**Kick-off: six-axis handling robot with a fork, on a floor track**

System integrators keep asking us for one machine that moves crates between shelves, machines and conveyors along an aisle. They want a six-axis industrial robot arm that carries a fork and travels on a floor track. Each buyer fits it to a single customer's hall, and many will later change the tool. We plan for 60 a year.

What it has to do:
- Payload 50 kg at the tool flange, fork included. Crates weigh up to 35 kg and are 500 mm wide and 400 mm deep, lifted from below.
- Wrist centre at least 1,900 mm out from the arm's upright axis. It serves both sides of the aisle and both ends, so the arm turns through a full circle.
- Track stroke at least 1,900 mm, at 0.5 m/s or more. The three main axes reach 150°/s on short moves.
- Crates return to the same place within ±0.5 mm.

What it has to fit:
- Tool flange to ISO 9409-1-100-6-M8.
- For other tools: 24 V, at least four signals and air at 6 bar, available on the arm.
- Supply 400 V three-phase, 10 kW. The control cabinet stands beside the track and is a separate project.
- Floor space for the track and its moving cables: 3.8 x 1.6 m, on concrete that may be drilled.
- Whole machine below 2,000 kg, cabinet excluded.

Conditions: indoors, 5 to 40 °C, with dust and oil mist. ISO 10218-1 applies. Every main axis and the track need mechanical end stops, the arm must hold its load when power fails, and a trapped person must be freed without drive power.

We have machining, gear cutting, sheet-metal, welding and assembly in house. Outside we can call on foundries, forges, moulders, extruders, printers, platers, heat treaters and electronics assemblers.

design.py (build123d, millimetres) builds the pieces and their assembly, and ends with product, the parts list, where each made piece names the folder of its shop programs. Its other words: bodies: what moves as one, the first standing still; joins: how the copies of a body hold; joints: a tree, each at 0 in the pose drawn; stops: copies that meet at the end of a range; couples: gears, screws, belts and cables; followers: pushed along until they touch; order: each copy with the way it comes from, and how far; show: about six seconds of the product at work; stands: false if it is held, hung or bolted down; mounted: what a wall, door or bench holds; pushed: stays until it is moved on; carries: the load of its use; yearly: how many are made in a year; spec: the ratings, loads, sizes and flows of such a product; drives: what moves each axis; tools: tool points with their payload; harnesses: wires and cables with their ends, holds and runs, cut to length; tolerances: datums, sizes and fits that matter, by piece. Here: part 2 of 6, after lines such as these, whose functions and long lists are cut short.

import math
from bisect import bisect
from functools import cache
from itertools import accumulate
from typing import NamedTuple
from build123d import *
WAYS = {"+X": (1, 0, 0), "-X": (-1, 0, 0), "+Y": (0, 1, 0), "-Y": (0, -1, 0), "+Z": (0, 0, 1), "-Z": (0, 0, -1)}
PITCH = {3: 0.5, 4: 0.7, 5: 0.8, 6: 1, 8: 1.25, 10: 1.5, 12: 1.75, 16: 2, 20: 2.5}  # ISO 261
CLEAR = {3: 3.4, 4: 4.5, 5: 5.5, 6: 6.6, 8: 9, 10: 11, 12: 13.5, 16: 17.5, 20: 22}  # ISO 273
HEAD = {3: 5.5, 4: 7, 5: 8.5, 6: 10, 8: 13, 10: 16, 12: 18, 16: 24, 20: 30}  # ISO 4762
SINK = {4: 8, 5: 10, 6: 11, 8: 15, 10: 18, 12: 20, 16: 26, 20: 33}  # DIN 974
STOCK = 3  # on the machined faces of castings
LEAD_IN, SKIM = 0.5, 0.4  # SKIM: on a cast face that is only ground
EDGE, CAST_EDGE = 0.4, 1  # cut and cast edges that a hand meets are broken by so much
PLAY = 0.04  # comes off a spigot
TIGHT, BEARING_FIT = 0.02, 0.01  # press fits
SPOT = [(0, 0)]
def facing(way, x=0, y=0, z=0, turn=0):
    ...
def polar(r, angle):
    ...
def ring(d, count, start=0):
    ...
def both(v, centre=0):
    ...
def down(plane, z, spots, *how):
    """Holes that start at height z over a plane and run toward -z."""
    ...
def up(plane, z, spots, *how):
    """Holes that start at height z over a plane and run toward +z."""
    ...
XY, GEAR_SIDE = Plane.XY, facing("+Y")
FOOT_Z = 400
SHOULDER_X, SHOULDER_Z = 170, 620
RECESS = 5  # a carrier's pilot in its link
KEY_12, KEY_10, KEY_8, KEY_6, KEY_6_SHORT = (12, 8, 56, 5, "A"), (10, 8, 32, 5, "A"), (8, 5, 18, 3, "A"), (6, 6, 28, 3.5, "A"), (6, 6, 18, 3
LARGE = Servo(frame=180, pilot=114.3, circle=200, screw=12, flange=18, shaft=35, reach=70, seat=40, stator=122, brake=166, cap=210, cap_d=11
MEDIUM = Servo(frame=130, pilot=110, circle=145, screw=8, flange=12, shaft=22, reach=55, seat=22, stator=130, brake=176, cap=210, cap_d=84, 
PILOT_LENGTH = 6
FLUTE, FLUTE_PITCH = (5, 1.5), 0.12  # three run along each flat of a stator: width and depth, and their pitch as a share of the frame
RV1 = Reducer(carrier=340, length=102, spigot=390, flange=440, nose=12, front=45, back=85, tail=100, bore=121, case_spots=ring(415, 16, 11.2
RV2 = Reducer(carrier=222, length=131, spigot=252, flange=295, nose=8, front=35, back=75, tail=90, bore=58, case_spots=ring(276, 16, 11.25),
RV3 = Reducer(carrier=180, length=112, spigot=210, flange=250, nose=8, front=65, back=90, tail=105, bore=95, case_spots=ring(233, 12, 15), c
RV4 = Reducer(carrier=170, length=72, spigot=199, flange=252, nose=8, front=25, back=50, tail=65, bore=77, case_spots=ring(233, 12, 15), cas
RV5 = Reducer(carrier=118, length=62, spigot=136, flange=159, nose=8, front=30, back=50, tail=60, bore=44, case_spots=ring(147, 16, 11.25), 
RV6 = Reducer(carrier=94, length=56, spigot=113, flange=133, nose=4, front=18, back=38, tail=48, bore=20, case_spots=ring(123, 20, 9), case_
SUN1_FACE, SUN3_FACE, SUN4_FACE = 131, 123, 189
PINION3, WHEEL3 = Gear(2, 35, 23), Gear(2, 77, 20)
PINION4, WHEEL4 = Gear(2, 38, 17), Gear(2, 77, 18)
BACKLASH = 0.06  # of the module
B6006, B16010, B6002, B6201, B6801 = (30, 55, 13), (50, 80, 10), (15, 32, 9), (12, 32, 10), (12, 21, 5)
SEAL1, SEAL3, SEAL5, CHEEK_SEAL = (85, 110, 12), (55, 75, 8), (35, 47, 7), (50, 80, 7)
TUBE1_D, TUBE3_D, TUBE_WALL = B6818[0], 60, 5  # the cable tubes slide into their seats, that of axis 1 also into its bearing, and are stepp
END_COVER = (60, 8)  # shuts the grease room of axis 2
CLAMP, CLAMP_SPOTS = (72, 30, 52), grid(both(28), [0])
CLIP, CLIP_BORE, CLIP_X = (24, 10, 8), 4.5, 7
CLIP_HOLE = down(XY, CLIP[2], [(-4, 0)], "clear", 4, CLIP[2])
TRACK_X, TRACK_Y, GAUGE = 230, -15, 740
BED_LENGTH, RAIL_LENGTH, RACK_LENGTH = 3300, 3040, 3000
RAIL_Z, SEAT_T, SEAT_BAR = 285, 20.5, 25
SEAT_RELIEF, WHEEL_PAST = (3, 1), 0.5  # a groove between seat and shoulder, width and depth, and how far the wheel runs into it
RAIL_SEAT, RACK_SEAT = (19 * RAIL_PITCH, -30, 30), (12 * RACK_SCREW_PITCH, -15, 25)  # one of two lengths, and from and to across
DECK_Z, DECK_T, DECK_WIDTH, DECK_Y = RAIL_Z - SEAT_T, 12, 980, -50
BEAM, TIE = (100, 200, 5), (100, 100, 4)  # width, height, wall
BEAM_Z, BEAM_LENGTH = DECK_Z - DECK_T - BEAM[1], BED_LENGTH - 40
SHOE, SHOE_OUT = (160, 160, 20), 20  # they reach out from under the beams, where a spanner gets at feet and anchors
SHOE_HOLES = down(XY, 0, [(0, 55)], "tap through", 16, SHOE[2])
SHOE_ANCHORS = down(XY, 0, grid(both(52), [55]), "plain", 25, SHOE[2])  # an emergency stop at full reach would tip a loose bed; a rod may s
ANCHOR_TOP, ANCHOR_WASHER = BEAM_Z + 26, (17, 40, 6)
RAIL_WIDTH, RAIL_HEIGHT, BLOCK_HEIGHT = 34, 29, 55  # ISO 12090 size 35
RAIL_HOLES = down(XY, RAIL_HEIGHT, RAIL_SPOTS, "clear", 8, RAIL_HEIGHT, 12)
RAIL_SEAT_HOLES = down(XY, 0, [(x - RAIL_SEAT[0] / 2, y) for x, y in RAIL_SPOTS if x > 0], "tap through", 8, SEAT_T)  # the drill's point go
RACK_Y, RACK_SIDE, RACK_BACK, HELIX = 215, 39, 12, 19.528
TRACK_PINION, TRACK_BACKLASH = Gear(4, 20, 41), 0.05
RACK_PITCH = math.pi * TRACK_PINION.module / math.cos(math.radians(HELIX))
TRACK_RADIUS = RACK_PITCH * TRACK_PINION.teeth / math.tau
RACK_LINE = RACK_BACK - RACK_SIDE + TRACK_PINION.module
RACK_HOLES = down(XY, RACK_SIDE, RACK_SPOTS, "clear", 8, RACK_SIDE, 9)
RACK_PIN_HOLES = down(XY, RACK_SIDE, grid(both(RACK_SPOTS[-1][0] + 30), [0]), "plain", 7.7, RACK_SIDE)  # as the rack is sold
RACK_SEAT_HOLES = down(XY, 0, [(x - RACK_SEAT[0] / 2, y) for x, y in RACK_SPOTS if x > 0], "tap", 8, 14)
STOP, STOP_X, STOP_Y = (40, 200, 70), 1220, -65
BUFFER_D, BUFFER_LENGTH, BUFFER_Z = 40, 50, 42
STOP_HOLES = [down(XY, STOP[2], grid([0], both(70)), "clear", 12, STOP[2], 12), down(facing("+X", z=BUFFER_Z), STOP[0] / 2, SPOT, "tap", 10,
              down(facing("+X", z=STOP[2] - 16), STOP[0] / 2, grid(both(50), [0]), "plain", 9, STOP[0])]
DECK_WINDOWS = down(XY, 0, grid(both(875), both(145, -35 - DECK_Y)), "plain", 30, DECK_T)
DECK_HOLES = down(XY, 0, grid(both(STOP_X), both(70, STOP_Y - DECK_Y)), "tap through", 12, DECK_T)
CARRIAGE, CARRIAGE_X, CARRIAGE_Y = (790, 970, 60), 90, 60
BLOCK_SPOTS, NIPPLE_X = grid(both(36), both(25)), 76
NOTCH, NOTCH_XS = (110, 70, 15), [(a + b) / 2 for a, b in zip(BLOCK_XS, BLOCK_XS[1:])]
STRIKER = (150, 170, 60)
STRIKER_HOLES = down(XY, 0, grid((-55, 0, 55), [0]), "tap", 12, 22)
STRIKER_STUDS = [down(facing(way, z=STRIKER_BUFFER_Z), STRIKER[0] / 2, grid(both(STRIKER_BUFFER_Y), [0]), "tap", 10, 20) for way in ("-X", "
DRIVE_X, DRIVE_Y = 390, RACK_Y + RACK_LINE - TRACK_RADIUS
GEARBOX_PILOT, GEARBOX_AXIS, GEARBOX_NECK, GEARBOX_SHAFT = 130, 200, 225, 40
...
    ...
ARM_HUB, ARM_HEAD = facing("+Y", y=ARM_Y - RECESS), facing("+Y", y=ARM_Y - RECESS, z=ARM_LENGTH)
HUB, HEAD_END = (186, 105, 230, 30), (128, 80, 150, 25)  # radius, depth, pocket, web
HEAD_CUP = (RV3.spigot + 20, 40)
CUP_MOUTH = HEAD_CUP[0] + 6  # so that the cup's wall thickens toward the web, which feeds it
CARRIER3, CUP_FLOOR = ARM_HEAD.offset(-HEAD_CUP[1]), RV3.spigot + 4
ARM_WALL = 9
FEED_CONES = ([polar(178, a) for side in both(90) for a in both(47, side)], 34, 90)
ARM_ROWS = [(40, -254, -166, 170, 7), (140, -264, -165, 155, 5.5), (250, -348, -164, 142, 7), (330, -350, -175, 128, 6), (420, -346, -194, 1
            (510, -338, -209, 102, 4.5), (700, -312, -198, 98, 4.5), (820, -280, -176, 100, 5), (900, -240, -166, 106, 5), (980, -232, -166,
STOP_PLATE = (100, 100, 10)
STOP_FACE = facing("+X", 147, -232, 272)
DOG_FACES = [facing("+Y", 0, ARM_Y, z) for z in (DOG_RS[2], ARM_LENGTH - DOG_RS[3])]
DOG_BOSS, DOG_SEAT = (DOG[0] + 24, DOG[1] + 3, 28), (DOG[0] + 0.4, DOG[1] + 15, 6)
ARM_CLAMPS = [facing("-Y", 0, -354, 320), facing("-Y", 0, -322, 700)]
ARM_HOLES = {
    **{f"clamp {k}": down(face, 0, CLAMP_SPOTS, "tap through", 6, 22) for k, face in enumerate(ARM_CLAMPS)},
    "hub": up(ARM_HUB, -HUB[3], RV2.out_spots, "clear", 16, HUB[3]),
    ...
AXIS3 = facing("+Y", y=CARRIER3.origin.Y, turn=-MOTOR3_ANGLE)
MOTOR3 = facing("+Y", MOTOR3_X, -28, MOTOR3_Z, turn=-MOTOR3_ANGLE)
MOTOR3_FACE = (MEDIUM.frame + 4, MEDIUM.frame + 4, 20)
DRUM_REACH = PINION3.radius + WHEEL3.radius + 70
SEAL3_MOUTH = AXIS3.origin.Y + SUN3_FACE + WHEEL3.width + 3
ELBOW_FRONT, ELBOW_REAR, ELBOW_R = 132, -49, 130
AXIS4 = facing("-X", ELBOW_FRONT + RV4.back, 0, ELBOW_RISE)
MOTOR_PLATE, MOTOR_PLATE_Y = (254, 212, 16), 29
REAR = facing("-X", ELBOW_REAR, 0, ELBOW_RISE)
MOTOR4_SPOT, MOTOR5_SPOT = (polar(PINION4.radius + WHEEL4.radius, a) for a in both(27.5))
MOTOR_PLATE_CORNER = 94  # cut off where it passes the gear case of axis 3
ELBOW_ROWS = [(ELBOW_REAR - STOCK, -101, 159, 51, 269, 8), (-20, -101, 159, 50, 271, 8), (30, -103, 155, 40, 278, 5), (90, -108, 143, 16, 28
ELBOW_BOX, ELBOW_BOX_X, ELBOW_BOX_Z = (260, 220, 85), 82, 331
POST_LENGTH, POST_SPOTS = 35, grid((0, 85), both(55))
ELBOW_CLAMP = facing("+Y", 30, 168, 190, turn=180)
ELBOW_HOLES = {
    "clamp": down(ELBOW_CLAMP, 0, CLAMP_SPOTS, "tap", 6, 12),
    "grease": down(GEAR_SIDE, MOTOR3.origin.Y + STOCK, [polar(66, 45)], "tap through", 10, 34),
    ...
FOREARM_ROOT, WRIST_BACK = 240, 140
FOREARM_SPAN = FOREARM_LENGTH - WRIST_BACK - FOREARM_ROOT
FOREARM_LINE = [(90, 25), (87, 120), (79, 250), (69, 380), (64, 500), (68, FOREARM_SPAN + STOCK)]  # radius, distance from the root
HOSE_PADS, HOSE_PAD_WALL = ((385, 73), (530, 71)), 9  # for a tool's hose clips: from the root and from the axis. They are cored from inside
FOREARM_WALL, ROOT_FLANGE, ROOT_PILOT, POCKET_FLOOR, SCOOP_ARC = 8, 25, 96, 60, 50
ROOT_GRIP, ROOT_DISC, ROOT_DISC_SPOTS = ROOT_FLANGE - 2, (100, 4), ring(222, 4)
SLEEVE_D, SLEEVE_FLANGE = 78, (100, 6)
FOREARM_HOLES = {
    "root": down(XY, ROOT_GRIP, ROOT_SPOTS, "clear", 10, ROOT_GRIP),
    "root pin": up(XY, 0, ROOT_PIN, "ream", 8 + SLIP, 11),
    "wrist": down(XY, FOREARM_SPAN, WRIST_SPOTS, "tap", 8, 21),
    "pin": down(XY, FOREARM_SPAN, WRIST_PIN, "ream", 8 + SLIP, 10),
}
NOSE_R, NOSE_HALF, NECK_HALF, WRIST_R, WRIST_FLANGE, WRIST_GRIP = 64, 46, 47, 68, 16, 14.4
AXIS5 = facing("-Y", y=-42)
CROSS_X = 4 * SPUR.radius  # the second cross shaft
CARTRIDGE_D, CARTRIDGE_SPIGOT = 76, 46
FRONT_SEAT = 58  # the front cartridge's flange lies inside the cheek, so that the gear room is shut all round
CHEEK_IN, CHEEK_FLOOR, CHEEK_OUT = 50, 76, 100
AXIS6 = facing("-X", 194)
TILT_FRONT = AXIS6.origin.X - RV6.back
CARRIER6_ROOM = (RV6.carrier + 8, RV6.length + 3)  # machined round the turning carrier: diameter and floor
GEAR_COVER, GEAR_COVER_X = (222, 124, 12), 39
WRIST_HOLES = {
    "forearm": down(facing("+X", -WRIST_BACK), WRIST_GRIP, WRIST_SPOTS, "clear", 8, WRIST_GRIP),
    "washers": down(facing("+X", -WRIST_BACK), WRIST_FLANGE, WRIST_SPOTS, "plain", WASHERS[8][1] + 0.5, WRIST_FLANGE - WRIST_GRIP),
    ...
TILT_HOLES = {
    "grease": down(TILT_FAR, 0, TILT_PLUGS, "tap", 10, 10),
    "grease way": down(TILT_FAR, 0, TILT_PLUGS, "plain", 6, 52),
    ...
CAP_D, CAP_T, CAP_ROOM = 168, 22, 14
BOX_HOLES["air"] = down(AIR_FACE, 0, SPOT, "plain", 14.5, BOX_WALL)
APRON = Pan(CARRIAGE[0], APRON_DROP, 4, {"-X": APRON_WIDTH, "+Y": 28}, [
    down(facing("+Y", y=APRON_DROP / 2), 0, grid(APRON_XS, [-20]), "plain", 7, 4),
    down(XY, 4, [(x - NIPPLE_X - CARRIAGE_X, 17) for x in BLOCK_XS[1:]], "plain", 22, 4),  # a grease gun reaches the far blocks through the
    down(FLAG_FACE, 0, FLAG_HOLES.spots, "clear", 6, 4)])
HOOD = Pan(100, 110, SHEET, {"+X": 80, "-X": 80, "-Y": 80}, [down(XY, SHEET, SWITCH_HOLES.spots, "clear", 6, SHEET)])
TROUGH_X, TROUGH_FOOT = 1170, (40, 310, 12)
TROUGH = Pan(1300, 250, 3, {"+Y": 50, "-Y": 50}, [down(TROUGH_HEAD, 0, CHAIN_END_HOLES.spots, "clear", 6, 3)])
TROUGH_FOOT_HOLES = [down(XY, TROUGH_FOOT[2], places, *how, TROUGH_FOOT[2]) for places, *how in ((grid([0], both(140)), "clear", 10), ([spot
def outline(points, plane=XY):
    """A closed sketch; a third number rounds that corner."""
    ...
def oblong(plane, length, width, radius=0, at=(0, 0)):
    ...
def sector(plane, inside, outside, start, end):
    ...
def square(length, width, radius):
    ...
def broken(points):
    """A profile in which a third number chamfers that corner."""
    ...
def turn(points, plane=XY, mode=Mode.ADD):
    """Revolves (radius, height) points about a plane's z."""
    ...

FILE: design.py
def boss(plane, d, z0, z1, inside=0, mode=Mode.ADD):
    turn([(inside / 2, z0), (d / 2, z0), (d / 2, z1), (inside / 2, z1)], plane, mode)


def hollow(plane, d, z0, z1, inside=0):
    boss(plane, d, z0, z1, inside, Mode.SUBTRACT)


def seat(plane, d, mouth, floor):
    """A bore with a lead-in at its mouth."""
    lead = math.copysign(LEAD_IN, floor - mouth)
    turn([(0, mouth), (d / 2 + LEAD_IN, mouth), (d / 2, mouth + lead), (d / 2, floor), (0, floor)], plane, Mode.SUBTRACT)


def block(plane, length, width, z0, z1, radius=0, at=(0, 0), mode=Mode.ADD):
    extrude(oblong(plane.offset(z0), length, width, radius, at), z1 - z0, dir=plane.z_dir, mode=mode)


def pocket(plane, length, width, z0, z1, radius=0, at=(0, 0)):
    block(plane, length, width, z0, z1, radius, at, Mode.SUBTRACT)


def cast_pad(plane, length, width, depth, radius):
    """A block under a plane, with its rim broken."""
    block(plane, length, width, -depth, -CAST_EDGE, radius)
    extrude(oblong(plane.offset(-CAST_EDGE), length, width, radius), CAST_EDGE, taper=45)


def faced_pad(plane, points, depth):
    """A pad with stock on it, whose cast chamfer runs on below the milled face."""
    prism(plane, points, -depth, -CAST_EDGE)
    extrude(outline(points, plane.offset(-CAST_EDGE)), CAST_EDGE + STOCK, dir=plane.z_dir, taper=45)


def break_edges(part, *planes):
    """Chamfers the square outside edges of a part: all, or those round its faces in these planes."""
    faces = {}
    for face in part.faces():
        for edge in face.edges():
            faces.setdefault(edge, []).append(face)
    rims = [edge for plane in planes for face in part.faces().filter_by(plane) if abs(plane.to_local_coords(face.center()).Z) < 0.01 for edge in face.outer_wire().edges()]
    normals = {edge: [face.normal_at(edge @ 0.5) for face in faces[edge]] for edge in rims or faces}
    chamfer([edge for edge, n in normals.items() if n[0].get_angle(n[-1]) > 60 and not part.part.is_inside(edge @ 0.5 + (n[0] - n[-1]) * 0.1)], EDGE)


def prism(plane, points, z0, z1, mode=Mode.ADD):
    extrude(outline(points, plane.offset(z0)), z1 - z0, dir=plane.z_dir, mode=mode)


def beside(plane, u, v=0):
    return Plane(plane.location * Pos(u, v))


def drilled(holes):
    """Diameter and full depth of the drill that makes or starts these holes."""
    if holes.kind.startswith("tap"):
        return round(holes.size - PITCH[holes.size], 2), holes.depth + 2 * PITCH[holes.size] * (holes.kind == "tap")
    if holes.kind.startswith("ream"):
        return round(holes.size) - 0.25, holes.depth + {"ream": 1, "ream to the floor": 0.1}.get(holes.kind, 0)
    return CLEAR[holes.size] if holes.kind == "clear" else holes.size, holes.depth


def drill(*patterns):
    for holes in patterns:
        core, deep = drilled(holes)
        r = core / 2 if holes.kind == "clear" else holes.size / 2
        mouth = [(SINK[holes.size] / 2, 0), (SINK[holes.size] / 2, -holes.sunk), (r, -holes.sunk)] if holes.sunk else [(r, 0)]
        if holes.chamfer:
            mouth[:1] = [(mouth[0][0] + holes.chamfer, 0), (mouth[0][0], -holes.chamfer)]
        end = [(core / 2, -holes.depth), (core / 2, -deep), (0, -deep - 0.3 * core)] if holes.kind in ("tap", "ream", "ream to the floor") else [(0, -deep)]
        cutter = Solid.revolve(Face(Wire.make_polygon([(x, 0, z) for x, z in [(0, 0), *mouth, (r, -holes.depth), *end]])), 360, Axis.Z)
        add([holes.face.location * Pos(u, v) * cutter for u, v in holes.spots], mode=Mode.SUBTRACT)


def seat_length(key):
    """A square-ended key lies in the straight part of its keyway."""
    return key[2] + key[0] * (key[4] == "B")


def key_seat(d, z, key):
    """A keyway on the +x side of a shaft along z."""
    with BuildSketch(facing("+X", d / 2 - key[3], 0, z)) as slot:
        SlotOverall(seat_length(key), key[0], rotation=90)
    extrude(slot.sketch, key[1], mode=Mode.SUBTRACT)


def keyway_top(d, key):
    return d / 2 + key[1] - key[3] + 0.3


def keyway(d, key, z0, z1):
    pocket(XY, keyway_top(d, key), key[0], z0, z1, at=(keyway_top(d, key) / 2, 0))


def flank(radius, module, teeth, pressure=20, backlash=None):
    """Radius and half angle of a tooth, from root to tip."""
    base = radius * math.cos(math.radians(pressure))
    involute = lambda r: math.degrees(math.tan(a := math.acos(min(base / r, 1))) - a)
    half = 90 / teeth - math.degrees((backlash or BACKLASH * module) / 2 / radius) + involute(radius)
    return [(r, half - involute(r)) for r in (radius + module * k for k in (-1.25, -0.8, -0.4, 0, 0.5, 1))]


def toothed(gear, helix=0, backlash=None):
    """The outline of an involute gear, with a tooth on +x."""
    slant = math.cos(math.radians(helix))
    side = flank(gear.radius / slant, gear.module, gear.teeth, math.degrees(math.atan(math.tan(math.radians(20)) / slant)), backlash)
    edges, step = [], 360 / gear.teeth
    for k in range(gear.teeth):
        rise, fall = ([Vector(polar(r, k * step + s * a)) for r, a in side] for s in (-1, 1))
        edges += [Edge.make_spline(rise), Edge.make_three_point_arc(rise[-1], polar(side[-1][0], k * step), fall[-1]), Edge.make_spline(fall[::-1]),
                  Edge.make_line(fall[0], polar(side[0][0], (k + 1) * step - side[0][1]))]
    return Face(Wire(edges))


def cut_teeth(gear):
    with BuildSketch() as gaps:
        Circle(gear.tip + 1)
        add(toothed(gear), mode=Mode.SUBTRACT)
    extrude(gaps.sketch, gear.width, dir=(0, 0, 1), mode=Mode.SUBTRACT)


def section(x, y0, y1, z0, z1, n):
    """A rounded outline across x. n: 2 is an ellipse, 6 nearly square."""
    edges = []
    for high in ((z1 - z0) / 2, (z0 - z1) / 2):
        turns = [k * math.pi / 400 for k in range(401)]
        fine = [Vector(x, (y0 + y1) / 2 + (y1 - y0) / 2 * math.copysign(abs(math.cos(t)) ** (2 / n), math.cos(t)), (z0 + z1) / 2 + high * round(math.sin(t), 9) ** (2 / n)) for t in turns]
        run = [0, *accumulate((b - a).length for a, b in zip(fine, fine[1:]))]
        spots = [(bisect(run, s := run[-1] * k / 16) - 1, s) for k in range(1, 16)]
        points = [fine[0], *(fine[i] + (fine[i + 1] - fine[i]) * ((s - run[i]) / (run[i + 1] - run[i])) for i, s in spots), fine[-1]]
        ways = [Vector(0, 0, math.copysign(run[-1] / 16, way * high)) for way in (1, -1)]
        edges.append(Edge.make_spline(points, ways, parameters=list(range(17)), scale=False))
    return Wire(edges)


def sculpted(rows, at=XY, count=20):
    """A smooth solid along x through rows (x, y0, y1, z0, z1, n), lofted at even steps so that it never overshoots them."""
    steps = [b[0] - a[0] for a, b in zip(rows, rows[1:])]
    rates = [[(v - u) / h for u, v in zip(a, b)] for a, b, h in zip(rows, rows[1:], steps)]
    slopes = [rates[0], *([2 * p * q / (p + q) if p * q > 0 else 0 for p, q in zip(a, b)] for a, b in zip(rates, rates[1:])), rates[-1]]
    wires = []
    for i in range(count):
        x = rows[0][0] + i * sum(steps) / (count - 1)
        k = min(bisect([r[0] for r in rows], x), len(steps)) - 1
        t, h = (x - rows[k][0]) / steps[k], steps[k]
        row = [(1 + 2 * t) * (1 - t) ** 2 * a + t * (1 - t) ** 2 * h * p + t * t * (3 - 2 * t) * b + t * t * (t - 1) * h * q for a, b, p, q in zip(rows[k], rows[k + 1], slopes[k], slopes[k + 1])]
        wires.append(at * section(*row))
    return Solid.make_loft(wires)


def pan_floor(pan):
    """Where the flat floor of a pan ends on each side; the inside radius is one thickness."""
    return {way: (pan.length if "X" in way else pan.width) / 2 - 2 * pan.t * (way in pan.walls) for way in ("+X", "-X", "+Y", "-Y")}


def wall_span(pan, way):
    """From where to where a wall runs: it stands one thickness clear of the bends beside it."""
    floor, across = pan_floor(pan), "Y" if "X" in way else "X"
    return [s * (floor[sign + across] - pan.t * (sign + across in pan.walls)) for s, sign in ((-1, "-"), (1, "+"))]


def folded(pan, dressed=False):
    floor, t = pan_floor(pan), pan.t
    (x0, x1), (y0, y1) = wall_span(pan, "+Y"), wall_span(pan, "+X")
    with BuildPart() as sheet:
        block(XY, x1 - x0, y1 - y0, 0, t, at=((x0 + x1) / 2, (y0 + y1) / 2))
        for way, height in pan.walls.items():
            (a, b), e, along = wall_span(pan, way), floor[way], Vector(WAYS["+Y" if "X" in way else "+X"])
            across = Plane(along * a, WAYS[way], Vector(WAYS[way]).cross(Vector(0, 0, 1)))
            wall = [(e - t, 0), (e + 2 * t, 0, 2 * t), (e + 2 * t, height), (e + t, height), (e + t, t, t), (e - t, t)]
            extrude(outline(wall, across), b - a, dir=along)
        drill(*pan.holes)
        if dressed:
            break_edges(sheet)
    return sheet.part


def plate(size, *holes, radius=0, under=False):
    """A plate on z = 0, or under it, with its holes."""
    with BuildPart() as flat:
        block(XY, size[0], size[1], -size[2] * under, size[2] * (not under), radius)
        drill(*holes)
    return flat.part


def turned(profile, *holes):
    with BuildPart() as part:
        turn(broken(profile))
        drill(*holes)
    return part.part


# ---------------------------------------------------------------- the links: each as its skin, its core and its machining


@cache
def base_skin():
    with BuildPart() as skin:
        lobe = [(FOOT_HALF, 100, 40), (FOOT_LOBE, 142, 50), (FOOT_LOBE, 196, 50)]
        corner = lobe + [(y, x, r) for x, y, r in lobe[::-1]]
        prism(XY, [(*Vector(x, y).rotate(Axis.Z, angle),)[:2] + (r,) for angle in (0, 90, 180, 270) for x, y, r in corner], -STOCK, FOOT_T)
        fillet(skin.edges().group_by(Axis.Z)[-1], 3)
        turn([(0, 20), (DRUM_FOOT, 20), (DRUM_FOOT - 5, 215, 400), (DRUM_R, DRUM_TOP, 3), (0, DRUM_TOP)])
        for angle in RIB_ANGLES:
            rib = facing("+Z", turn=angle)
            loft([oblong(rib.offset(z), 60, width, 6, (r - 30, 0)) for z, r, width in RIB_ROWS])
        block(BOX_FACE, BOX[0], BOX[1] + 20, -110, SKIM, 10, (0, -10))
        for way, x in zip(("-X", "+X"), both(BOX[0] / 2)):
            pocket(facing(way, x, NECK_Y + 24, BOX_Z + 55), *NECK_RECESS[:2], -NECK_RECESS[2], 0, 6)
        boss(OUTLET, OUTLET_BOSS[0], -8, 0)
        extrude(slider_groove(STOCK), SLIDER_GROOVE[1], dir=(0, 0, 1), mode=Mode.SUBTRACT)
    return skin.part


@cache
def base_core():
    with BuildPart() as core:
        inside, roof, tube = DRUM_FOOT - DRUM_WALL, DRUM_ROOF - STOCK, TUBE1_D / 2
        turn([(0, -40), (inside, -40), (inside, 20), (inside - 5, 215), (inside - 11, DRUM_TOP - 16, 12), (185, DRUM_TOP - 16, 8), (165, roof), (0, roof)])
        extrude(sector(SLIDER_FLOOR.offset(roof - SLIDER_FLOOR.origin.Z), 160, DRUM_FOOT, *both(GROOVE_HALF + 6)), 30, dir=(0, 0, 1), mode=Mode.SUBTRACT)
        hollow(OUTLET, OUTLET_BOSS[0], -OUTLET_BOSS[1], 0)
        turn([(0, roof), (tube + 2 + STOCK, roof), (tube - STOCK, DRUM_ROOF + 2 + STOCK), (tube - STOCK, DRUM_TOP + 30), (0, DRUM_TOP + 30)])
        boss(AXIS1, RV1.carrier - 2 * STOCK, STOCK, 40)
        block(BOX_FACE, BOX[0] - 50, BOX[1] - 40, -120, 40, 20)
    return core.part


def slider_groove(stock=0):
    plan = sector(XY, *both(SLIDER_GROOVE[0] / 2 - stock, SLIDER_R), *both(GROOVE_HALF - math.degrees(stock / SLIDER_R)))
    with BuildSketch(SLIDER_FLOOR.offset(stock)) as groove:
        add(plan)
        fillet(groove.vertices(), GROOVE_CORNER)
    return groove.sketch


def make_base():
    with BuildPart() as base:
        add(base_skin())
        add(base_core(), mode=Mode.SUBTRACT)
        pocket(XY, 700, 700, -STOCK, 0)
        pocket(BOX_FACE, BOX[0] + 4, BOX[1] + 4, 0, SKIM)
        seat(AXIS1, RV1.carrier, DRUM_TOP - AXIS1.origin.Z, 0)
        hollow(XY, RV1.carrier, DRUM_ROOF - STOCK, DRUM_ROOF)
        hollow(XY, TUBE1_D, DRUM_ROOF, DRUM_TOP)
        extrude(slider_groove(), SLIDER_GROOVE[1], dir=(0, 0, 1), mode=Mode.SUBTRACT)
        drill(*BASE_HOLES.values())
    return base.part


@cache
def connector_box_casting():
    with BuildPart() as box:
        block(BOX_FACE, *BOX, -STOCK, BOX_DEPTH + STOCK, 8)
        pocket(BOX_FACE, BOX[0] - 2 * BOX_WALL, BOX[1] - 2 * BOX_WALL, BOX_RIM, BOX_DEPTH + STOCK, 4)
        pocket(BOX_FACE, BOX[0] - 50, BOX[1] - 40, -STOCK, BOX_RIM, 20)
        for spot in PLATE_SPOTS:
            block(BOX_FACE, 14, 16, BOX_RIM, BOX_DEPTH + STOCK, 5, spot)
        for spot in BOX_LUGS:
            block(BOX_FACE, *BOX_LUG, 5, BOX_RIM, 2, spot)
    return box.part


def make_connector_box():
    with BuildPart() as box:
        add(connector_box_casting())
        block(BOX_FACE, 400, 400, 0, BOX_DEPTH, mode=Mode.INTERSECT)
        drill(*BOX_HOLES.values())
    return box.part


def cut_square(side, across):
    """A square with its corners cut off at this size across them."""
    a, b = side / 2, across / math.sqrt(2) - side / 2
    return [(a, -b), (a, b), (b, a), (-b, a), (-a, b), (-a, -b), (-b, -a), (b, -a)]


MOTOR_FACE = [(*p, 12) for p in cut_square(LARGE.frame + 9, 241)]


@cache
def shoulder_wall():
    """The wall that leans out from the skirt and carries the barrel."""
    top, lean, t = 556, 66, 20
    with BuildPart() as wall:
        for r, mode in ((DRUM_R, Mode.ADD), (DRUM_R - t, Mode.SUBTRACT)):
            with BuildSketch(XY.offset(RIM_Z - 10)):
                Circle(r - 1)
            with BuildSketch(facing("+Z", lean, 0, top)):
                Circle(r)
            loft(mode=mode)
        prism(facing("+X"), [(-140, RIM_Z - 10), (222, RIM_Z - 10), (95, top - 2, 60), (-140, top - 2)], 60, 400, Mode.INTERSECT)
    return wall.part

@cache
def shoulder_skin():
    with BuildPart() as skin:
        turn([(0, SKIRT_Z - STOCK), (DRUM_R - STOCK - CAST_EDGE, SKIRT_Z - STOCK), (DRUM_R, SKIRT_Z + CAST_EDGE), (DRUM_R, RIM_Z, 6), (168, RIM_Z, 10), (150, DOME_Z, 16), (0, DOME_Z)], facing("+Z", turn=200))
        pocket(RIM_RELIEF_FACE, *RIM_RELIEF[:2], 0, RIM_RELIEF[2])
        (r0, z0), (r1, z1), (r2, z2) = BARREL
        turn([(0, z0), (r0, z0, 3), (r1, z1, 200), (r2, z2, 10), (0, z2)], Plane(AXIS2.location * Rot(0, 0, 180)))
        add(shoulder_wall())
        for y in (-132, 10):
            prism(facing("-Y", y=y), [(40, RIM_Z - 5), (190 if y < 0 else 232, RIM_Z - 5), (240, 520), (60, 520)], -16, 0)
        faced_pad(MOTOR2, [(*p, 6) for p in cut_square(LARGE.frame + 6, 238)], 10)
        boss(MOTOR1, 140, RIM_Z - 5 - MOTOR1.origin.Z, -5)
        faced_pad(MOTOR1, [(*p, 6) for p in cut_square(LARGE.frame + 6, 238)], 28)
        block(RIM_CLAMP, 84, 70, -24, 0, 8, (0, -14))
        block(WINDOW_FACE, *STOP_COVER[:2], -20, 0, 4)
        pocket(WINDOW_FACE, STOP_WINDOW[0], 2 * STOP_WINDOW[1], -30, 0, 4, (0, SKIRT_Z - WINDOW_FACE.origin.Z))
        block(RATING_FACE, RATING_PLATE[0] + 6, RATING_PLATE[1] + 6, -10, 0, 4)
        block(Plane(Pos(SHOULDER_X, 0, SHOULDER_Z) * ZERO_MARKS[0].location), ZERO_MARK[0] + 2, ZERO_MARK[1] + 1, -9, 0, 2)
        for lug in LUGS:
            loft([oblong(lug.offset(-32), 100, 88, 6), oblong(lug, PAD[0] + 12, 86, 6)])
        for s, face in STOPS2:
            prism(face, [(s * STOP_SIDE, 168), (s * STOP_SIDE, 252, 3), (s * (STOP_SIDE + 28), 252, 16), (s * 135, 118)], -STOP_LUG, 0)
        block(ZERO1.face, ZERO_RIB[1], ZERO_RIB[0], -2 * ZERO_RIB[2], 0, 3, (ZERO_RIB[1] / 2 - 8, 0))
    return skin.part


@cache
def shoulder_core():
    with BuildPart() as core:
        flange, spigot, z = RV1.flange / 2 + 12, RV1.spigot / 2 - STOCK, AXIS1.origin.Z + RV1.back - STOCK
        turn([(0, SKIRT_Z - 30), (flange, SKIRT_Z - 30), (flange, RIM_Z - 13, 5), (flange - 12, RIM_Z - 13, 5), (flange - 12, z), (spigot, z), (spigot, RIM_Z - 13, 5), (150, RIM_Z - 13, 8),
              (136, ROOF_Z, 6), (TUBE1_D / 2 + 3, ROOF_Z), (TUBE1_D / 2 + 3, DOME_Z + 2), (0, DOME_Z + 2)])
        for spot in RIM_SPOTS:
            boss(beside(XY, *spot), RIM_SINK[0], RIM_Z - RIM_SINK[1], RIM_Z + 1)
        turn([(0, -92), (46, -92), (46, -20), (LARGE.pilot / 2 - STOCK, -12), (LARGE.pilot / 2 - STOCK, 20), (0, 20)], MOTOR1)
        flange, spigot, z = RV2.flange / 2 + 3, RV2.spigot / 2 - STOCK, RV2.back - STOCK
        turn([(0, -20), (173, -20), (170, z + 12, 5), (flange, z + 12, 5), (flange, z), (spigot, z), (spigot, 112, 3), (flange, 112, 4), (flange + 2, 97, 5), (168, 97, 5), (152, 170, 8),
              (LARGE.pilot / 2 - STOCK, 170), (LARGE.pilot / 2 - STOCK, 220), (0, 220)], AXIS2)
        width, under, start, end = FEED_RIB
        pocket(AXIS2, width, width, start, end, 6, (0, -under - width / 2))
        for lug, r in zip(LUGS, LUG_RS):
            loft([oblong(lug.offset(LUG_MOUTH[2] - r), *LUG_MOUTH[:2], 8), oblong(lug.offset(-LUG_WALL), *LUG_CORE, 8)])
    return core.part


def make_shoulder():
    with BuildPart() as shoulder:
        add(shoulder_skin())
        add(shoulder_core(), mode=Mode.SUBTRACT)
        for axis, unit, motor in ((AXIS1, RV1, MOTOR1), (AXIS2, RV2, MOTOR2)):
            hollow(axis, unit.flange + 10, unit.back - STOCK, unit.back)
            seat(axis, unit.spigot, unit.back, unit.tail + 2)
            prism(motor, MOTOR_FACE, 0, STOCK, Mode.SUBTRACT)
            seat(motor, LARGE.pilot, 0, -PILOT_LENGTH - 2)
        hollow(XY, 2 * DRUM_R + 4, SKIRT_Z - STOCK, SKIRT_Z)
        seat(XY, SEAL1[1], ROOF_Z, ROOF_Z + 10)
        drill(*SHOULDER_HOLES.values())
    return shoulder.part


def arm_shank(rows, wall=0):
    upright = Plane((0, 0, 0), x_dir=(0, 0, 1), z_dir=(-1, 0, 0))
    return sculpted([(z, outer + wall, inner - wall, wall - half, half - wall, n) for z, outer, inner, half, n in rows], upright, 28)


@cache
def lower_arm_skin():
    with BuildPart() as skin:
        add(arm_shank(ARM_ROWS))
        for axis, (r, depth, _, _) in ((ARM_HUB, HUB), (ARM_HEAD, HEAD_END)):
            turn([(0, RECESS + STOCK), (r - STOCK - CAST_EDGE, RECESS + STOCK), (r, RECESS - CAST_EDGE), (r - 3, -depth + 2, 14), (r - 30, -depth + 2), (r - 33, -depth - STOCK), (0, -depth - STOCK)], axis)
        cast_pad(STOP_FACE, STOP_PLATE[0] + 6, STOP_PLATE[1] + 6, 32, 6)
        for face in ARM_CLAMPS:
            cast_pad(face, CLAMP[0] + 8, CLAMP[1] + 8, 17, 6)
        block(ZERO_MARKS[1], ZERO_MARK[0] + 2, ZERO_MARK[1] + 1, -8, 0, 2)
        for face in DOG_FACES:
            faced_pad(face, square(*DOG_BOSS[:2], 5), DOG_BOSS[2])
    return skin.part


@cache
def lower_arm_core():
    rows = [(135, -252, -170, 125, 5), (165, -268, -166, 142, 6), (252, -348, -167, 138, 8), *ARM_ROWS[3:-2], (880, -244, -172, 92, 5), (915, -230, -175, 74, 4)]
    with BuildPart() as core:
        add(arm_shank(rows, ARM_WALL))
        for face in DOG_FACES:
            pocket(face, DOG_SEAT[0] + 10, DOG_SEAT[1] + 10, -DOG_BOSS[2], 0, 10)
        (r, depth, d, web), hole = HUB, TUBE3_D / 2 - STOCK
        floor = -web - STOCK
        turn([(0, 40), (hole, 40), (hole, floor + 7), (hole + 7, floor), (d / 2 + 2, floor), (d / 2 + 18, -9), (r - 14, -9, 5), (r - 15, 21 - depth, 8), (d / 2, 21 - depth), (d / 2, -depth - 40), (0, -depth - 40)], ARM_HUB)
        places, r, depth = FEED_CONES
        for spot in places:
            turn([(0, -depth), (r / 3, -depth), (r, -RECESS), (0, -RECESS)], beside(ARM_HUB, *spot), Mode.SUBTRACT)
        # The head's web is whole, and the shank's core has its print through the cup's wall
        (_, depth, d, web), r, rim, top = HEAD_END, HEAD_CUP[0] / 2, CUP_MOUTH / 2, RECESS + STOCK
        floor, mouth = -web - STOCK, HEAD_CUP[1] + RECESS - CAST_EDGE
        hollow(CARRIER3, HEAD_CUP[0] + 2 * ARM_WALL, -depth, top)
        turn([(0, mouth + 40), (rim + 4, mouth + 40), (rim + 4, mouth + 4), (rim, mouth), (r, top, 3), (hole, top), (hole, floor + 7), (hole + 7, floor), (d / 2, floor), (d / 2, -depth), (0, -depth)], CARRIER3)
    return core.part


def screw_face(unit):
    return 2 * math.hypot(*unit.out_spots[0]) + HEAD[unit.out_screw] + 4


def make_lower_arm():
    with BuildPart() as arm:
        add(lower_arm_skin())
        add(lower_arm_core(), mode=Mode.SUBTRACT)
        pocket(ARM_HUB, 500, 2500, RECESS, RECESS + STOCK)
        hollow(CARRIER3, CUP_FLOOR, RECESS, RECESS + STOCK)
        for axis, carrier, (r, depth, d, web), unit in ((ARM_HUB, ARM_HUB, HUB, RV2), (ARM_HEAD, CARRIER3, HEAD_END, RV3)):
            seat(carrier, unit.carrier, RECESS, 0)
            seat(axis, d + 44, -depth - STOCK, -depth)
            seat(axis, d, -depth, 1 - depth)
            hollow(carrier, screw_face(unit), -web - STOCK, -web)
        for face in DOG_FACES:
            pocket(face, *DOG_SEAT[:2], -DOG_SUNK, 0, DOG_SEAT[2])
        hollow(CARRIER3, TUBE3_D, -HEAD_END[3], 0)
        seat(ARM_HUB, END_COVER[0], 0, -END_COVER[1] - 1)
        drill(*ARM_HOLES.values())
    return arm.part


def elbow_drum(y0, y1, wall=0, edge=0):
    """The round gear case of axis 3, drawn out to carry its motor."""
    r, reach = ELBOW_R - wall, DRUM_REACH - wall
    with BuildPart(mode=Mode.PRIVATE) as drum:
        with BuildSketch(AXIS3.offset(y0 - AXIS3.origin.Y)):
            with BuildLine():
                ThreePointArc(polar(r, 70), (-r, 0), polar(r, -70))
                FilletPolyline(polar(r, -70), (reach, wall - 71), (reach, 71 - wall), polar(r, 70), radius=24 - wall)
            make_face()
        extrude(amount=y1 - y0, dir=AXIS3.z_dir)
        if wall:
            pocket(GEAR_SIDE, 400, 200, y0, y1, at=(0, -140))
            hollow(GEAR_SIDE, SEAL3[1] + 18, y0, y1)
        if edge:
            chamfer([e for end in (0, -1) for e in drum.edges().group_by(Axis.Y)[end]], edge)
    return drum.part


DRUM_YS = (AXIS3.origin.Y + RV3.back - STOCK, MOTOR3.origin.Y + STOCK)


def motor_plate_outline(margin=0):
    (u0, u1), (v0, v1), cut = both(MOTOR_PLATE[0] / 2 + margin, MOTOR_PLATE_Y), both(MOTOR_PLATE[1] / 2 + margin), (MOTOR_PLATE_CORNER + margin / 4) * math.sqrt(2)
    return [(*p, 24 - 2 * margin) for p in ((u0, v0), (u1, v0), (u1, v1), (v1 - cut, v1), (u0, u0 + cut))]


@cache
def elbow_guard():
    """A curved lip that shields the harness where it leaves axis 3."""
    with BuildPart() as guard:
        boss(facing("+Y", turn=180), 2 * ELBOW_R - 8, -40, 100, 2 * ELBOW_R - 28)
        prism(facing("+X"), [(-40, -100), (50, -80, 20), (95, -20, 30), (95, 60), (-40, 60)], 0, 200, Mode.INTERSECT)
    return guard.part


@cache
def elbow_skin():
    with BuildPart() as skin:
        add(sculpted(ELBOW_ROWS, count=10))
        turn([(0, RV4.back - STOCK), (ELBOW_R + 1 - STOCK - CAST_EDGE, RV4.back - STOCK), (ELBOW_R + 1, RV4.back + CAST_EDGE), (ELBOW_R + 1, 82, 20), (95, 125), (0, 125)], AXIS4)
        add(elbow_drum(*DRUM_YS, edge=CAST_EDGE))
        prism(REAR, motor_plate_outline(6), STOCK, 120, Mode.SUBTRACT)
        add(elbow_guard())
        cast_pad(ELBOW_CLAMP, CLAMP[0] + 6, CLAMP[1] + 8, 26, 6)
        for spot in POST_SPOTS:
            turn([(0, 255), (17, 255), (12, ELBOW_BOX_Z - POST_LENGTH, 2), (0, ELBOW_BOX_Z - POST_LENGTH)], beside(XY, *spot))
    return skin.part


@cache
def elbow_core():
    with BuildPart() as core:
        add(sculpted([(-8, -84, 146, 62, 258, 4), (30, -90, 144, 52, 264, 4), (98, -94, 130, 28, 270, 3.2)], count=6))
        add(elbow_drum(*DRUM_YS), mode=Mode.SUBTRACT)
        add(elbow_drum(-88, -52, 11))
        boss(REAR, 2 * WHEEL4.tip + 8, -60, 30)
        for spot in (MOTOR4_SPOT, MOTOR5_SPOT):
            boss(beside(REAR, *spot), 2 * PINION4.tip + 6, -60, 30)
        turn([(0, 20), (RV4.spigot / 2 - STOCK, 20), (RV4.spigot / 2 - STOCK, 76), (60, 100), (60, 200), (0, 200)], AXIS4)
        cored, room, roof = RV3.spigot / 2 - STOCK, WHEEL3.tip + 13, SUN3_FACE + WHEEL3.width + 3
        turn([(0, RV3.front), (cored, RV3.front), (cored, SUN3_FACE - 5), (room, SUN3_FACE + 5), (room, roof, 3), (33, roof), (33, roof + 44), (0, roof + 44)], AXIS3)
        turn([(0, -70), (22, -70), (22, -60), (PINION3.tip + 4, -60), (PINION3.tip + 4, -12), (MEDIUM.pilot / 2 - STOCK, -10), (MEDIUM.pilot / 2 - STOCK, 12), (0, 12)], MOTOR3)
    return core.part


def make_elbow():
    with BuildPart() as elbow:
        add(elbow_skin())
        add(elbow_core(), mode=Mode.SUBTRACT)
        for axis, unit, d in ((AXIS3, RV3, RV3.flange + 6), (AXIS4, RV4, RV4.flange + 16)):
            seat(axis, d, unit.back - STOCK, unit.back)
            seat(axis, unit.spigot, unit.back, unit.tail + 2)
        prism(REAR, motor_plate_outline(5), 0, STOCK, Mode.SUBTRACT)
        break_edges(elbow, REAR)
        pocket(MOTOR3, *MOTOR3_FACE[:2], 0, STOCK, MOTOR3_FACE[2])
        extrude(oblong(MOTOR3.offset(STOCK - EDGE), *MOTOR3_FACE), EDGE, taper=-45, mode=Mode.SUBTRACT)
        seat(MOTOR3, MEDIUM.pilot, 0, -PILOT_LENGTH - 2)
        seat(GEAR_SIDE, SEAL3[1], SEAL3_MOUTH, MOTOR3.origin.Y)
        drill(*ELBOW_HOLES.values())
    return elbow.part


def forearm_scoops(wall=0):
    """Four scoops that run out from the screws at the root."""
    for angle in (0, 90, 180, 270):
        ends = []
        for z, floor in ((ROOT_FLANGE - wall, POCKET_FLOOR), (150, POCKET_FLOOR + 4), (300, 80)):
            r, w = floor - wall, 27 + wall / 2
            ends.append(outline([(r, -w, 12), (r + 40, -w - 28), (r + 40, w + 28), (r, w, 12)], facing("+Z", z=z, turn=angle)))
        loft(ends, mode=Mode.SUBTRACT)


def forearm_round(line, first, last):
    with BuildSketch(Plane.XZ.rotated((0, 0, 45))) as half:
        with BuildLine():
            Spline(*line)
            Polyline(line[-1], *last, *first, line[0])
        make_face()
    revolve(half.sketch, Axis.Z)


@cache
def forearm_skin():
    end, r = FOREARM_SPAN + STOCK, FOREARM_LINE[0][0]
    with BuildPart() as skin:
        forearm_round(FOREARM_LINE, [(0, -STOCK), (r - STOCK - CAST_EDGE, -STOCK), (r, CAST_EDGE)], [(0, end)])
        forearm_scoops()
        bevel = ROOT_FLANGE - ROOT_GRIP + CAST_EDGE  # breaks the rim in each scoop
        for angle in (0, 90, 180, 270):
            revolve(outline([(r - bevel - 1, ROOT_FLANGE + 1), (r + 1, ROOT_FLANGE + 1), (r + 1, ROOT_FLANGE - bevel - 1)], Plane.XZ.rotated((0, 0, angle - SCOOP_ARC / 2))), Axis.Z, SCOOP_ARC, mode=Mode.SUBTRACT)
        ribs = [oblong(XY.offset(z), length, width, 9) for z, length, width in ((300, 128, 36), (400, 152, 52), (FOREARM_SPAN - CAST_EDGE, 152, 62))]
        loft(ribs, ruled=True)
        extrude(ribs[-1], CAST_EDGE + STOCK, taper=45)
        for z, height in HOSE_PADS:
            loft([oblong(facing("+Y", y=50, z=z), 70, 50, 8), oblong(facing("+Y", y=height, z=z), 56, 30, 6)])
    return skin.part


@cache
def forearm_core():
    line = [(80, 45), *[(r - FOREARM_WALL, z) for r, z in FOREARM_LINE[1:-1]], (56, 555)]
    with BuildPart() as core:
        forearm_round(line, [(0, -60), (42, -60), (42, 22), (68, 28)], [(42, 578), (42, FOREARM_SPAN + 60), (0, FOREARM_SPAN + 60)])
        forearm_scoops(FOREARM_WALL)
        for z, height in HOSE_PADS:
            loft([oblong(facing("+Y", y=44, z=z), 58, 38, 8), oblong(facing("+Y", y=height - HOSE_PAD_WALL, z=z), 45, 21, 4)])
    return core.part


def make_forearm():
    with BuildPart() as forearm:
        add(forearm_skin())
        add(forearm_core(), mode=Mode.SUBTRACT)
        block(XY, 300, 300, 0, FOREARM_SPAN, mode=Mode.INTERSECT)
        seat(XY, ROOT_PILOT, 0, RECESS + 1)
        seat(XY, SLEEVE_FLANGE[0], FOREARM_SPAN, FOREARM_SPAN - SLEEVE_FLANGE[1] - 0.2)
        for spot in ROOT_DISC_SPOTS:
            hollow(beside(XY, *spot), ROOT_DISC[0], ROOT_GRIP, ROOT_GRIP + ROOT_DISC[1])
        drill(*FOREARM_HOLES.values())
    return forearm.part


@cache
def wrist_body_casting():
    back = facing("+X", -WRIST_BACK)
    with BuildPart() as body:
        boss(GEAR_SIDE, 2 * NOSE_R, -NOSE_HALF, NOSE_HALF - 2)
        block(back, 2 * NOSE_HALF - 2, 2 * NECK_HALF, 0, WRIST_BACK, 24, (-1, 0))
        turn([(0, -STOCK), (WRIST_R, -STOCK), (WRIST_R, WRIST_FLANGE, 2), (0, WRIST_FLANGE)], back)
        boss(GEAR_SIDE, CARTRIDGE_D + 4, 0, NOSE_HALF + STOCK)
        turn([(0, -STOCK), (SLEEVE_D / 2 - STOCK, -STOCK), (SLEEVE_D / 2 - STOCK, 50), (39.5, 50), (39.5, WRIST_BACK - 18), (0, WRIST_BACK - 18)], back, Mode.SUBTRACT)
        hollow(GEAR_SIDE, 80, -NOSE_HALF, NOSE_HALF - 14)
        hollow(GEAR_SIDE, CARTRIDGE_SPIGOT - 2 * STOCK, 0, NOSE_HALF + STOCK)
    return body.part


def make_wrist_body():
    back = facing("+X", -WRIST_BACK)
    with BuildPart() as body:
        add(wrist_body_casting())
        hollow(back, 150, -STOCK, 0)
        seat(back, SLEEVE_D, 0, 51)
        seat(AXIS5, RV5.carrier, NOSE_HALF + AXIS5.origin.Y, 0)
        hollow(GEAR_SIDE, 90, NOSE_HALF, NOSE_HALF + STOCK)
        seat(GEAR_SIDE, CARTRIDGE_SPIGOT, NOSE_HALF, 30)
        drill(*WRIST_HOLES.values())
    return body.part


@cache
def tilt_housing_casting():
    far, front = AXIS5.origin.Y - RV5.front, TILT_FRONT + STOCK
    room, floor = CARRIER6_ROOM[0] / 2 - STOCK, AXIS6.origin.X - CARRIER6_ROOM[1] + STOCK
    with BuildPart() as housing:
        block(GEAR_SIDE, *GEAR_COVER[:2], CHEEK_IN, CHEEK_OUT + STOCK, 10, (GEAR_COVER_X, 0))
        prism(GEAR_SIDE, [(67, -9, 10), (102, -59, 20), (146, -59), (146, 59), (102, 59, 20), (67, 9, 10)], far + 4, CHEEK_IN)
        prism(GEAR_SIDE, [(14, -81), (146, -59), (146, 59), (14, 81)], far + 4, -CHEEK_IN)
        boss(GEAR_SIDE, CAP_D, far - STOCK, -CHEEK_IN)
        turn([(0, 124), (WRIST_R - 12, 124), (WRIST_R - 1, 135), (WRIST_R - 1, front), (0, front)], facing("+X", turn=45))
        hollow(GEAR_SIDE, RV5.spigot - 2 * STOCK, far - STOCK, -CHEEK_IN)
        hollow(GEAR_SIDE, B16010[1] - 2 * STOCK, CHEEK_IN, CHEEK_OUT)
        pocket(GEAR_SIDE, CROSS_X + 80, 80, CHEEK_FLOOR + STOCK, CHEEK_OUT + STOCK, 39, (CROSS_X / 2, 0))
        hollow(beside(GEAR_SIDE, CROSS_X), CARTRIDGE_SPIGOT - 2 * STOCK, -24, CHEEK_OUT)
        turn([(0, CROSS_X), (24, CROSS_X), (24, floor), (room, floor), (room, front), (0, front)], facing("+X"), Mode.SUBTRACT)
    return housing.part


def make_tilt_housing():
    cross = beside(GEAR_SIDE, CROSS_X)
    with BuildPart() as housing:
        add(tilt_housing_casting())
        hollow(AXIS5, CAP_D + 4, RV5.front, RV5.front + STOCK)
        seat(AXIS5, RV5.spigot, RV5.front, RV5.nose - 1)
        hollow(AXIS6, 2 * WRIST_R + 4, RV6.back - STOCK, RV6.back)
        seat(AXIS6, RV6.spigot, RV6.back, RV6.tail + 1)
        hollow(AXIS6, CARRIER6_ROOM[0], RV6.tail, CARRIER6_ROOM[1])
        pocket(GEAR_SIDE, 400, 200, CHEEK_OUT, CHEEK_OUT + STOCK)
        pocket(GEAR_SIDE, CROSS_X + 86, 86, CHEEK_FLOOR, CHEEK_OUT, 42, (CROSS_X / 2, 0))
        seat(GEAR_SIDE, B16010[1], CHEEK_FLOOR, CHEEK_IN)
        seat(cross, CARTRIDGE_D + 0.2, CHEEK_FLOOR, FRONT_SEAT)
        seat(cross, CARTRIDGE_SPIGOT, FRONT_SEAT, 8)
        drill(*TILT_HOLES.values())
    return housing.part


# ---------------------------------------------------------------- track pieces


def hollow_section(size, length, dressed=False):
    """EN 10219 tube along x, standing on z = 0."""
    w, h, wall = size
    with BuildPart() as tube:
        block(facing("+X", z=h / 2), w, h, -length / 2, length / 2, 2 * wall)
        pocket(facing("+X", z=h / 2), w - 2 * wall, h - 2 * wall, -length / 2, length / 2, wall)
        if dressed:
            break_edges(tube)
    return tube.part


def make_deck():
    with BuildPart() as deck:
        block(XY, BED_LENGTH, DECK_WIDTH, -DECK_T, 0, 6)
        drill(DECK_WINDOWS)
        break_edges(deck)
        drill(DECK_HOLES)
    return deck.part


def make_beam():
    return hollow_section(BEAM, BEAM_LENGTH, dressed=True)


def make_tie():
    return hollow_section(TIE, GAUGE - BEAM[0])


def make_shoe():
    return plate(SHOE, SHOE_HOLES, SHOE_ANCHORS, radius=10, under=True)


def ground_seat(size, shoulder, holes):
    """A bar with its seat on z = 0, and the shoulder that the rail or rack is pushed against."""
    length, near, far = size
    with BuildPart() as bar:
        prism(facing("+X"), [(near, -SEAT_T), (far, -SEAT_T), (far, SEAT_BAR - SEAT_T), (shoulder, SEAT_BAR - SEAT_T), (shoulder, 0), (near, 0)], *both(length / 2))
        for side, depth in ((shoulder - SKIM, SEAT_RELIEF[1]), (shoulder, WHEEL_PAST)):
            pocket(XY, length, SEAT_RELIEF[0], -depth, 0, at=(0, side - SEAT_RELIEF[0] / 2))
        drill(holes)
    return bar.part


def make_rail_seat():
    return ground_seat(RAIL_SEAT, RAIL_WIDTH / 2, RAIL_SEAT_HOLES)


def make_rack_seat():
    return ground_seat(RACK_SEAT, RACK_BACK, RACK_SEAT_HOLES)


def make_stop_block():
    return plate(STOP, *STOP_HOLES)


def make_striker():
    return plate(STRIKER, STRIKER_HOLES, *STRIKER_STUDS, under=True)


def carriage_plate():
    with BuildPart() as slab:
        block(XY, *CARRIAGE[:2], -CARRIAGE[2], 0, at=(CARRIAGE_X, CARRIAGE_Y))
        for x in NOTCH_XS:  # they open the way to the blocks' grease nipples
            pocket(XY, NOTCH[0], 2 * NOTCH[1], -CARRIAGE[2], NOTCH[2] - CARRIAGE[2], 10, (x, CARRIAGE_Y - CARRIAGE[1] / 2))
    return slab.part

def make_carriage():
    with BuildPart() as carriage:
        add(carriage_plate())
        break_edges(carriage)
        pocket(XY, GEARBOX_PILOT, GEARBOX_PILOT + 2 * MESH_SLIDE, -CARRIAGE[2] / 2, 0, GEARBOX_SEAT_CORNER, (DRIVE_X, DRIVE_Y))
        hollow(beside(XY, DRIVE_X, DRIVE_Y), GEARBOX_RELIEF, -CARRIAGE[2], -CARRIAGE[2] / 2)
        drill(*CARRIAGE_HOLES.values())
    return carriage.part


def make_apron():
    return folded(APRON, dressed=True)


def make_trough():
    return folded(TROUGH, dressed=True)


def chain_pivot(k):
    """From the middle of the bend, counted from the fixed end."""
    along = k * CHAIN_PITCH - CHAIN_LOWER
    bent = min(max(along, 0), math.pi * CHAIN_RADIUS)
    return Vector(polar(CHAIN_RADIUS, math.degrees(bent / CHAIN_RADIUS) - 90)) - Vector(abs(along - bent), 0)


def make_energy_chain():
    """Inner and outer links in turn, with crossbars and dividers on the inner ones. They are drawn as one solid without their pivots and stops,
    which goes with the carriage as a whole; the real links roll, as the lines in them do"""
    (width, height), pivots = CHAIN_INSIDE, [chain_pivot(k) for k in range(CHAIN_LINKS + 1)]
    with BuildPart() as chain:
        for layer in (0, 1):
            with BuildSketch(*(Plane.XZ.offset(y) for y in both(width / 2 + (layer + 0.5) * CHAIN_PLATE))):
                for a, b in zip(pivots[layer::2], pivots[layer + 1::2]):
                    SlotCenterPoint((a + b) / 2, b, CHAIN_HEIGHT)
            extrude(amount=CHAIN_PLATE / 2, both=True)
        with BuildSketch(*(Plane(Plane.XZ.from_local_coords((a + b) / 2), (0, 1, 0), Plane.XZ.from_local_coords(b - a)) for a, b in zip(pivots[::2], pivots[1::2]))):
            Rectangle(width + CHAIN_PLATE, height + 2 * CHAIN_BAR[1])
            for name, d in BAYS.items():
                with Locations((BAY_CENTRES[name], 0)):
                    Rectangle(d + BAY_ROOM - DIVIDER, height, mode=Mode.SUBTRACT)
        extrude(amount=CHAIN_BAR[0] / 2, both=True)
    return chain.part


def make_chain_end():
    """Its two jaws, which grip each line, are drawn as one"""
    with BuildPart() as end:
        block(XY, *CHAIN_END[:2], 0, CHAIN_HEIGHT, 4)
        for x in both(CHAIN_INSIDE[0] / 2 + 1.5 * CHAIN_PLATE):
            with BuildSketch(facing("+X", x, -CHAIN_NOSE / 2, CHAIN_HEIGHT / 2)):
                SlotCenterToCenter(CHAIN_NOSE, CHAIN_HEIGHT)
            extrude(amount=CHAIN_PLATE / 2, both=True)
        for name, d in BAYS.items():
            hollow(facing("-Y", BAY_CENTRES[name], 0, CHAIN_HEIGHT / 2), d, -CHAIN_END[1] / 2, CHAIN_END[1] / 2)
        drill(CHAIN_END_HOLES)
    return end.part


def make_chain_arm():
    with BuildPart() as arm:
        add(plate(CHAIN_ARM))
        break_edges(arm)
        drill(*CHAIN_ARM_HOLES)
    return arm.part


def make_cable_clip():
    with BuildPart() as clip:
        block(XY, *CLIP[:2], 0, CLIP[2], 2)
        hollow(facing("-Y", CLIP_X, 0, CLIP[2] / 2), CLIP_BORE, -CLIP[1], CLIP[1])
        drill(CLIP_HOLE)
    return clip.part


def make_trough_foot():
    return plate(TROUGH_FOOT, *TROUGH_FOOT_HOLES)


def make_bracket():
    return plate((BRACKET_LENGTH, *BRACKET), *BRACKET_HOLES)


def make_hood():
    return folded(HOOD)


def make_switch_flag():
    return plate(FLAG, FLAG_HOLES)


def make_limit_switch():
    with BuildPart() as switch:
        block(XY, *SWITCH[:2], 0, SWITCH[2], 5)
        prism(facing("-Y"), [(-13, SWITCH[2]), (13, SWITCH[2]), (13, 70), (7, SWITCH_HEIGHT, 5), (-7, SWITCH_HEIGHT, 5), (-13, 70)], -12, 12)
        drill(SWITCH_HOLES)
    return switch.part


def rail_section(gap=0):
    w = RAIL_WIDTH / 2 + gap
    half = [(w, 0), (w, 8), (w - 5, 13), (w - 5, 17 - gap), (w, 22 - gap), (w, 26 + gap), (w - 3, RAIL_HEIGHT + gap)]
    return half + [(-y, z) for y, z in half[::-1]]


def make_rail():
    with BuildPart() as rail:
        prism(facing("+X"), rail_section(), -RAIL_LENGTH / 2, RAIL_LENGTH / 2)
        drill(RAIL_HOLES)
    return rail.part


BLOCK_HOLES = down(XY, BLOCK_HEIGHT, BLOCK_SPOTS, "tap", 8, 12)


def make_guide_block():
    with BuildPart() as runner:
        block(XY, 106, 70, 7.5, BLOCK_HEIGHT)
        block(XY, 138, 68, 8.5, BLOCK_HEIGHT - 2, 3)
        prism(facing("+X"), rail_section(0.05), -70, 70, Mode.SUBTRACT)
        block(facing("+X", z=45), 9, 9, 69, NIPPLE_X + 5)
        boss(facing("-Y", NIPPLE_X, z=45), 6.5, 0, 16)  # an angled nipple, turned to the track's outside
        drill(BLOCK_HOLES)
    return runner.part


def make_rack():
    """Its lengths, which are butted end to end, are drawn as one"""
    m, slant = TRACK_PINION.module, math.tan(math.radians(HELIX))
    half = lambda y: RACK_PITCH / 4 - y * math.tan(math.radians(20)) / math.cos(math.radians(HELIX))
    gap = Solid.extrude(Face(Wire.make_polygon([(s * half(y), RACK_LINE + y, 0) for s, y in ((-1, -1.1 * m), (1, -1.1 * m), (1, 1.25 * m), (-1, 1.25 * m))])), (slant * RACK_SIDE, 0, RACK_SIDE))
    with BuildPart() as rack:
        block(XY, RACK_LENGTH, RACK_SIDE, 0, RACK_SIDE, at=(0, RACK_BACK - RACK_SIDE / 2))
        add([Pos(k * RACK_PITCH) * gap for k in range(-113, 113)], mode=Mode.SUBTRACT)
        drill(RACK_HOLES, RACK_PIN_HOLES)
    return rack.part


def make_track_pinion():
    twist = -math.degrees(TRACK_PINION.width * math.tan(math.radians(HELIX)) / TRACK_RADIUS)
    with BuildPart() as pinion:
        add(Solid.extrude_linear_with_rotation(toothed(TRACK_PINION, HELIX, TRACK_BACKLASH), (0, 0, 0), (0, 0, TRACK_PINION.width), twist))
        boss(XY, TRACK_HUB[0], TRACK_PINION.width, TRACK_HUB[1])
        hollow(XY, GEARBOX_SHAFT - 2 * TIGHT, 0, TRACK_HUB[1])  # shrunk on hot, so that the key doesn't take the reversals
        keyway(GEARBOX_SHAFT, KEY_12, 0, TRACK_HUB[1])
    return pinion.part


GEARBOX_MOTOR_HOLES = down(GEARBOX_MOTOR, 0, ring(LARGE.circle, 4, 45), "tap through", 12, 20)
PINION_Z = RAIL_Z - FOOT_Z
TRACK_KEY_Z = PINION_Z + (TRACK_HUB[1] + 1) / 2
GEARBOX_END_HOLE = up(XY, PINION_Z + 1, SPOT, "tap", 8, 20)


def make_gearbox_case():
    with BuildPart() as case:
        block(XY, 160, 160, 0, 15, 10)
        turn(broken([(0, -55), ((GEARBOX_PILOT - PLAY) / 2, -55, 1), ((GEARBOX_PILOT - PLAY) / 2, 0), (0, 0)]))
        boss(XY, 140, 15, GEARBOX_AXIS + 65)
        block(GEARBOX_MOTOR, 104, 116, -GEARBOX_NECK, -20, 14)
        prism(GEARBOX_MOTOR, cut_square(LARGE.frame, 230), -20, 0)
        hollow(XY, 50.2, -55, GEARBOX_AXIS + 40)
        hollow(XY, 100.2, 29.9, 110.1)
        hollow(GEARBOX_MOTOR, 60, -GEARBOX_NECK, 0)
        hollow(GEARBOX_MOTOR, 80.2, -120.1, -79.9)
        seat(GEARBOX_MOTOR, LARGE.pilot, 0, -8)
        drill(GEARBOX_HOLES, GEARBOX_MOTOR_HOLES)
    return case.part


def make_gearbox_output():
    top = PINION_Z + TRACK_HUB[1]
    with BuildPart() as shaft:
        turn(broken([(0, PINION_Z + 1), (GEARBOX_SHAFT / 2, PINION_Z + 1, LEAD_IN), (GEARBOX_SHAFT / 2, top), (25, top), (25, 30), (50, 30), (50, 110), (25, 110), (25, GEARBOX_AXIS + 35), (0, GEARBOX_AXIS + 35)]))
        key_seat(GEARBOX_SHAFT, TRACK_KEY_Z, KEY_12)
        drill(GEARBOX_END_HOLE)
    return shaft.part


def make_gearbox_input():
    with BuildPart() as shaft:
        boss(XY, 58, 26 - GEARBOX_NECK, LARGE.seat - LARGE.reach)
        boss(XY, 80, -120, -80)  # its bearings
        hollow(XY, LARGE.shaft, -LARGE.reach, 0)
        keyway(LARGE.shaft, KEY_10, -LARGE.reach, 0)
    return shaft.part


def make_buffer(d=BUFFER_D):
    return turned([(0, -16), (5, -16), (5, 0), (d / 2, 0), (d / 2, BUFFER_LENGTH, 5), (0, BUFFER_LENGTH)])


def make_levelling_foot():
    with BuildPart() as foot:
        turn([(0, 0), (24, 0), (24, 8), (12, 16), (8, 16), (8, 75), (0, 75)])
        prism(XY, ring(11 / math.cos(math.pi / 6), 6), 75, 87)  # it passes the core of the shoe's thread
    return foot.part


def make_floor_anchor():
    """The 125 mm that are bonded into the floor are left off"""
    return turned([(0, 0), (8, 0), (8, ANCHOR_TOP, 1), (0, ANCHOR_TOP)])


def make_nut_m16():
    with BuildPart() as nut:
        turn(broken([(8, 0), (14, 0, 1.5), (14, 14.8, 1.5), (8, 14.8)]))
        prism(XY, ring(24 / math.cos(math.pi / 6), 6), 0, 14.8, Mode.INTERSECT)
    return nut.part


def make_washer_m16():
    return annulus(*ANCHOR_WASHER)


# ---------------------------------------------------------------- servo motors


def servo_holes(servo):
    return down(XY, servo.flange, ring(servo.circle, 4, 45), "clear", servo.screw, servo.flange)


def servo_end_hole(servo):
    return up(XY, -servo.reach, SPOT, "tap", servo.end_screw, 2.5 * servo.end_screw)


def servo_body(servo):
    return [(*p, 4) for p in cut_square(servo.frame - 2, servo.circle - 2 * servo.screw)]


def power_socket(servo):
    return facing("+Y", 0, servo.frame / 2 + 14, (servo.stator + servo.brake) / 2)


def encoder_socket(servo):
    return facing("+Y", 0, servo.cap_d / 2 + 12, (servo.brake + servo.cap) / 2)


def servo_stator(servo):
    journal = servo.shaft + 5
    with BuildPart() as stator:
        prism(XY, cut_square(servo.frame, servo.circle + 2.5 * servo.screw), 0, servo.flange)
        prism(XY, servo_body(servo), servo.flange, servo.stator)
        with BuildSketch(XY.offset(servo.flange + 10)):
            with PolarLocations(servo.frame / 2 - 1, 4), GridLocations(0, FLUTE_PITCH * servo.frame, 1, 3):
                Rectangle(2 * FLUTE[1], FLUTE[0])
        extrude(amount=servo.stator - servo.flange - 20, mode=Mode.SUBTRACT)
        turn(broken([(0, -PILOT_LENGTH), ((servo.pilot - PLAY) / 2, -PILOT_LENGTH, LEAD_IN), ((servo.pilot - PLAY) / 2, 0), (0, 0)]))
        hollow(XY, servo.pilot, -4.2, -1.8, servo.pilot - 2.4)
        hollow(XY, journal + 0.1, -PILOT_LENGTH, servo.stator)
        hollow(XY, servo.rotor + 1, servo.flange - 0.1, servo.stator - 5.9)
        drill(servo_holes(servo))
    return stator.part
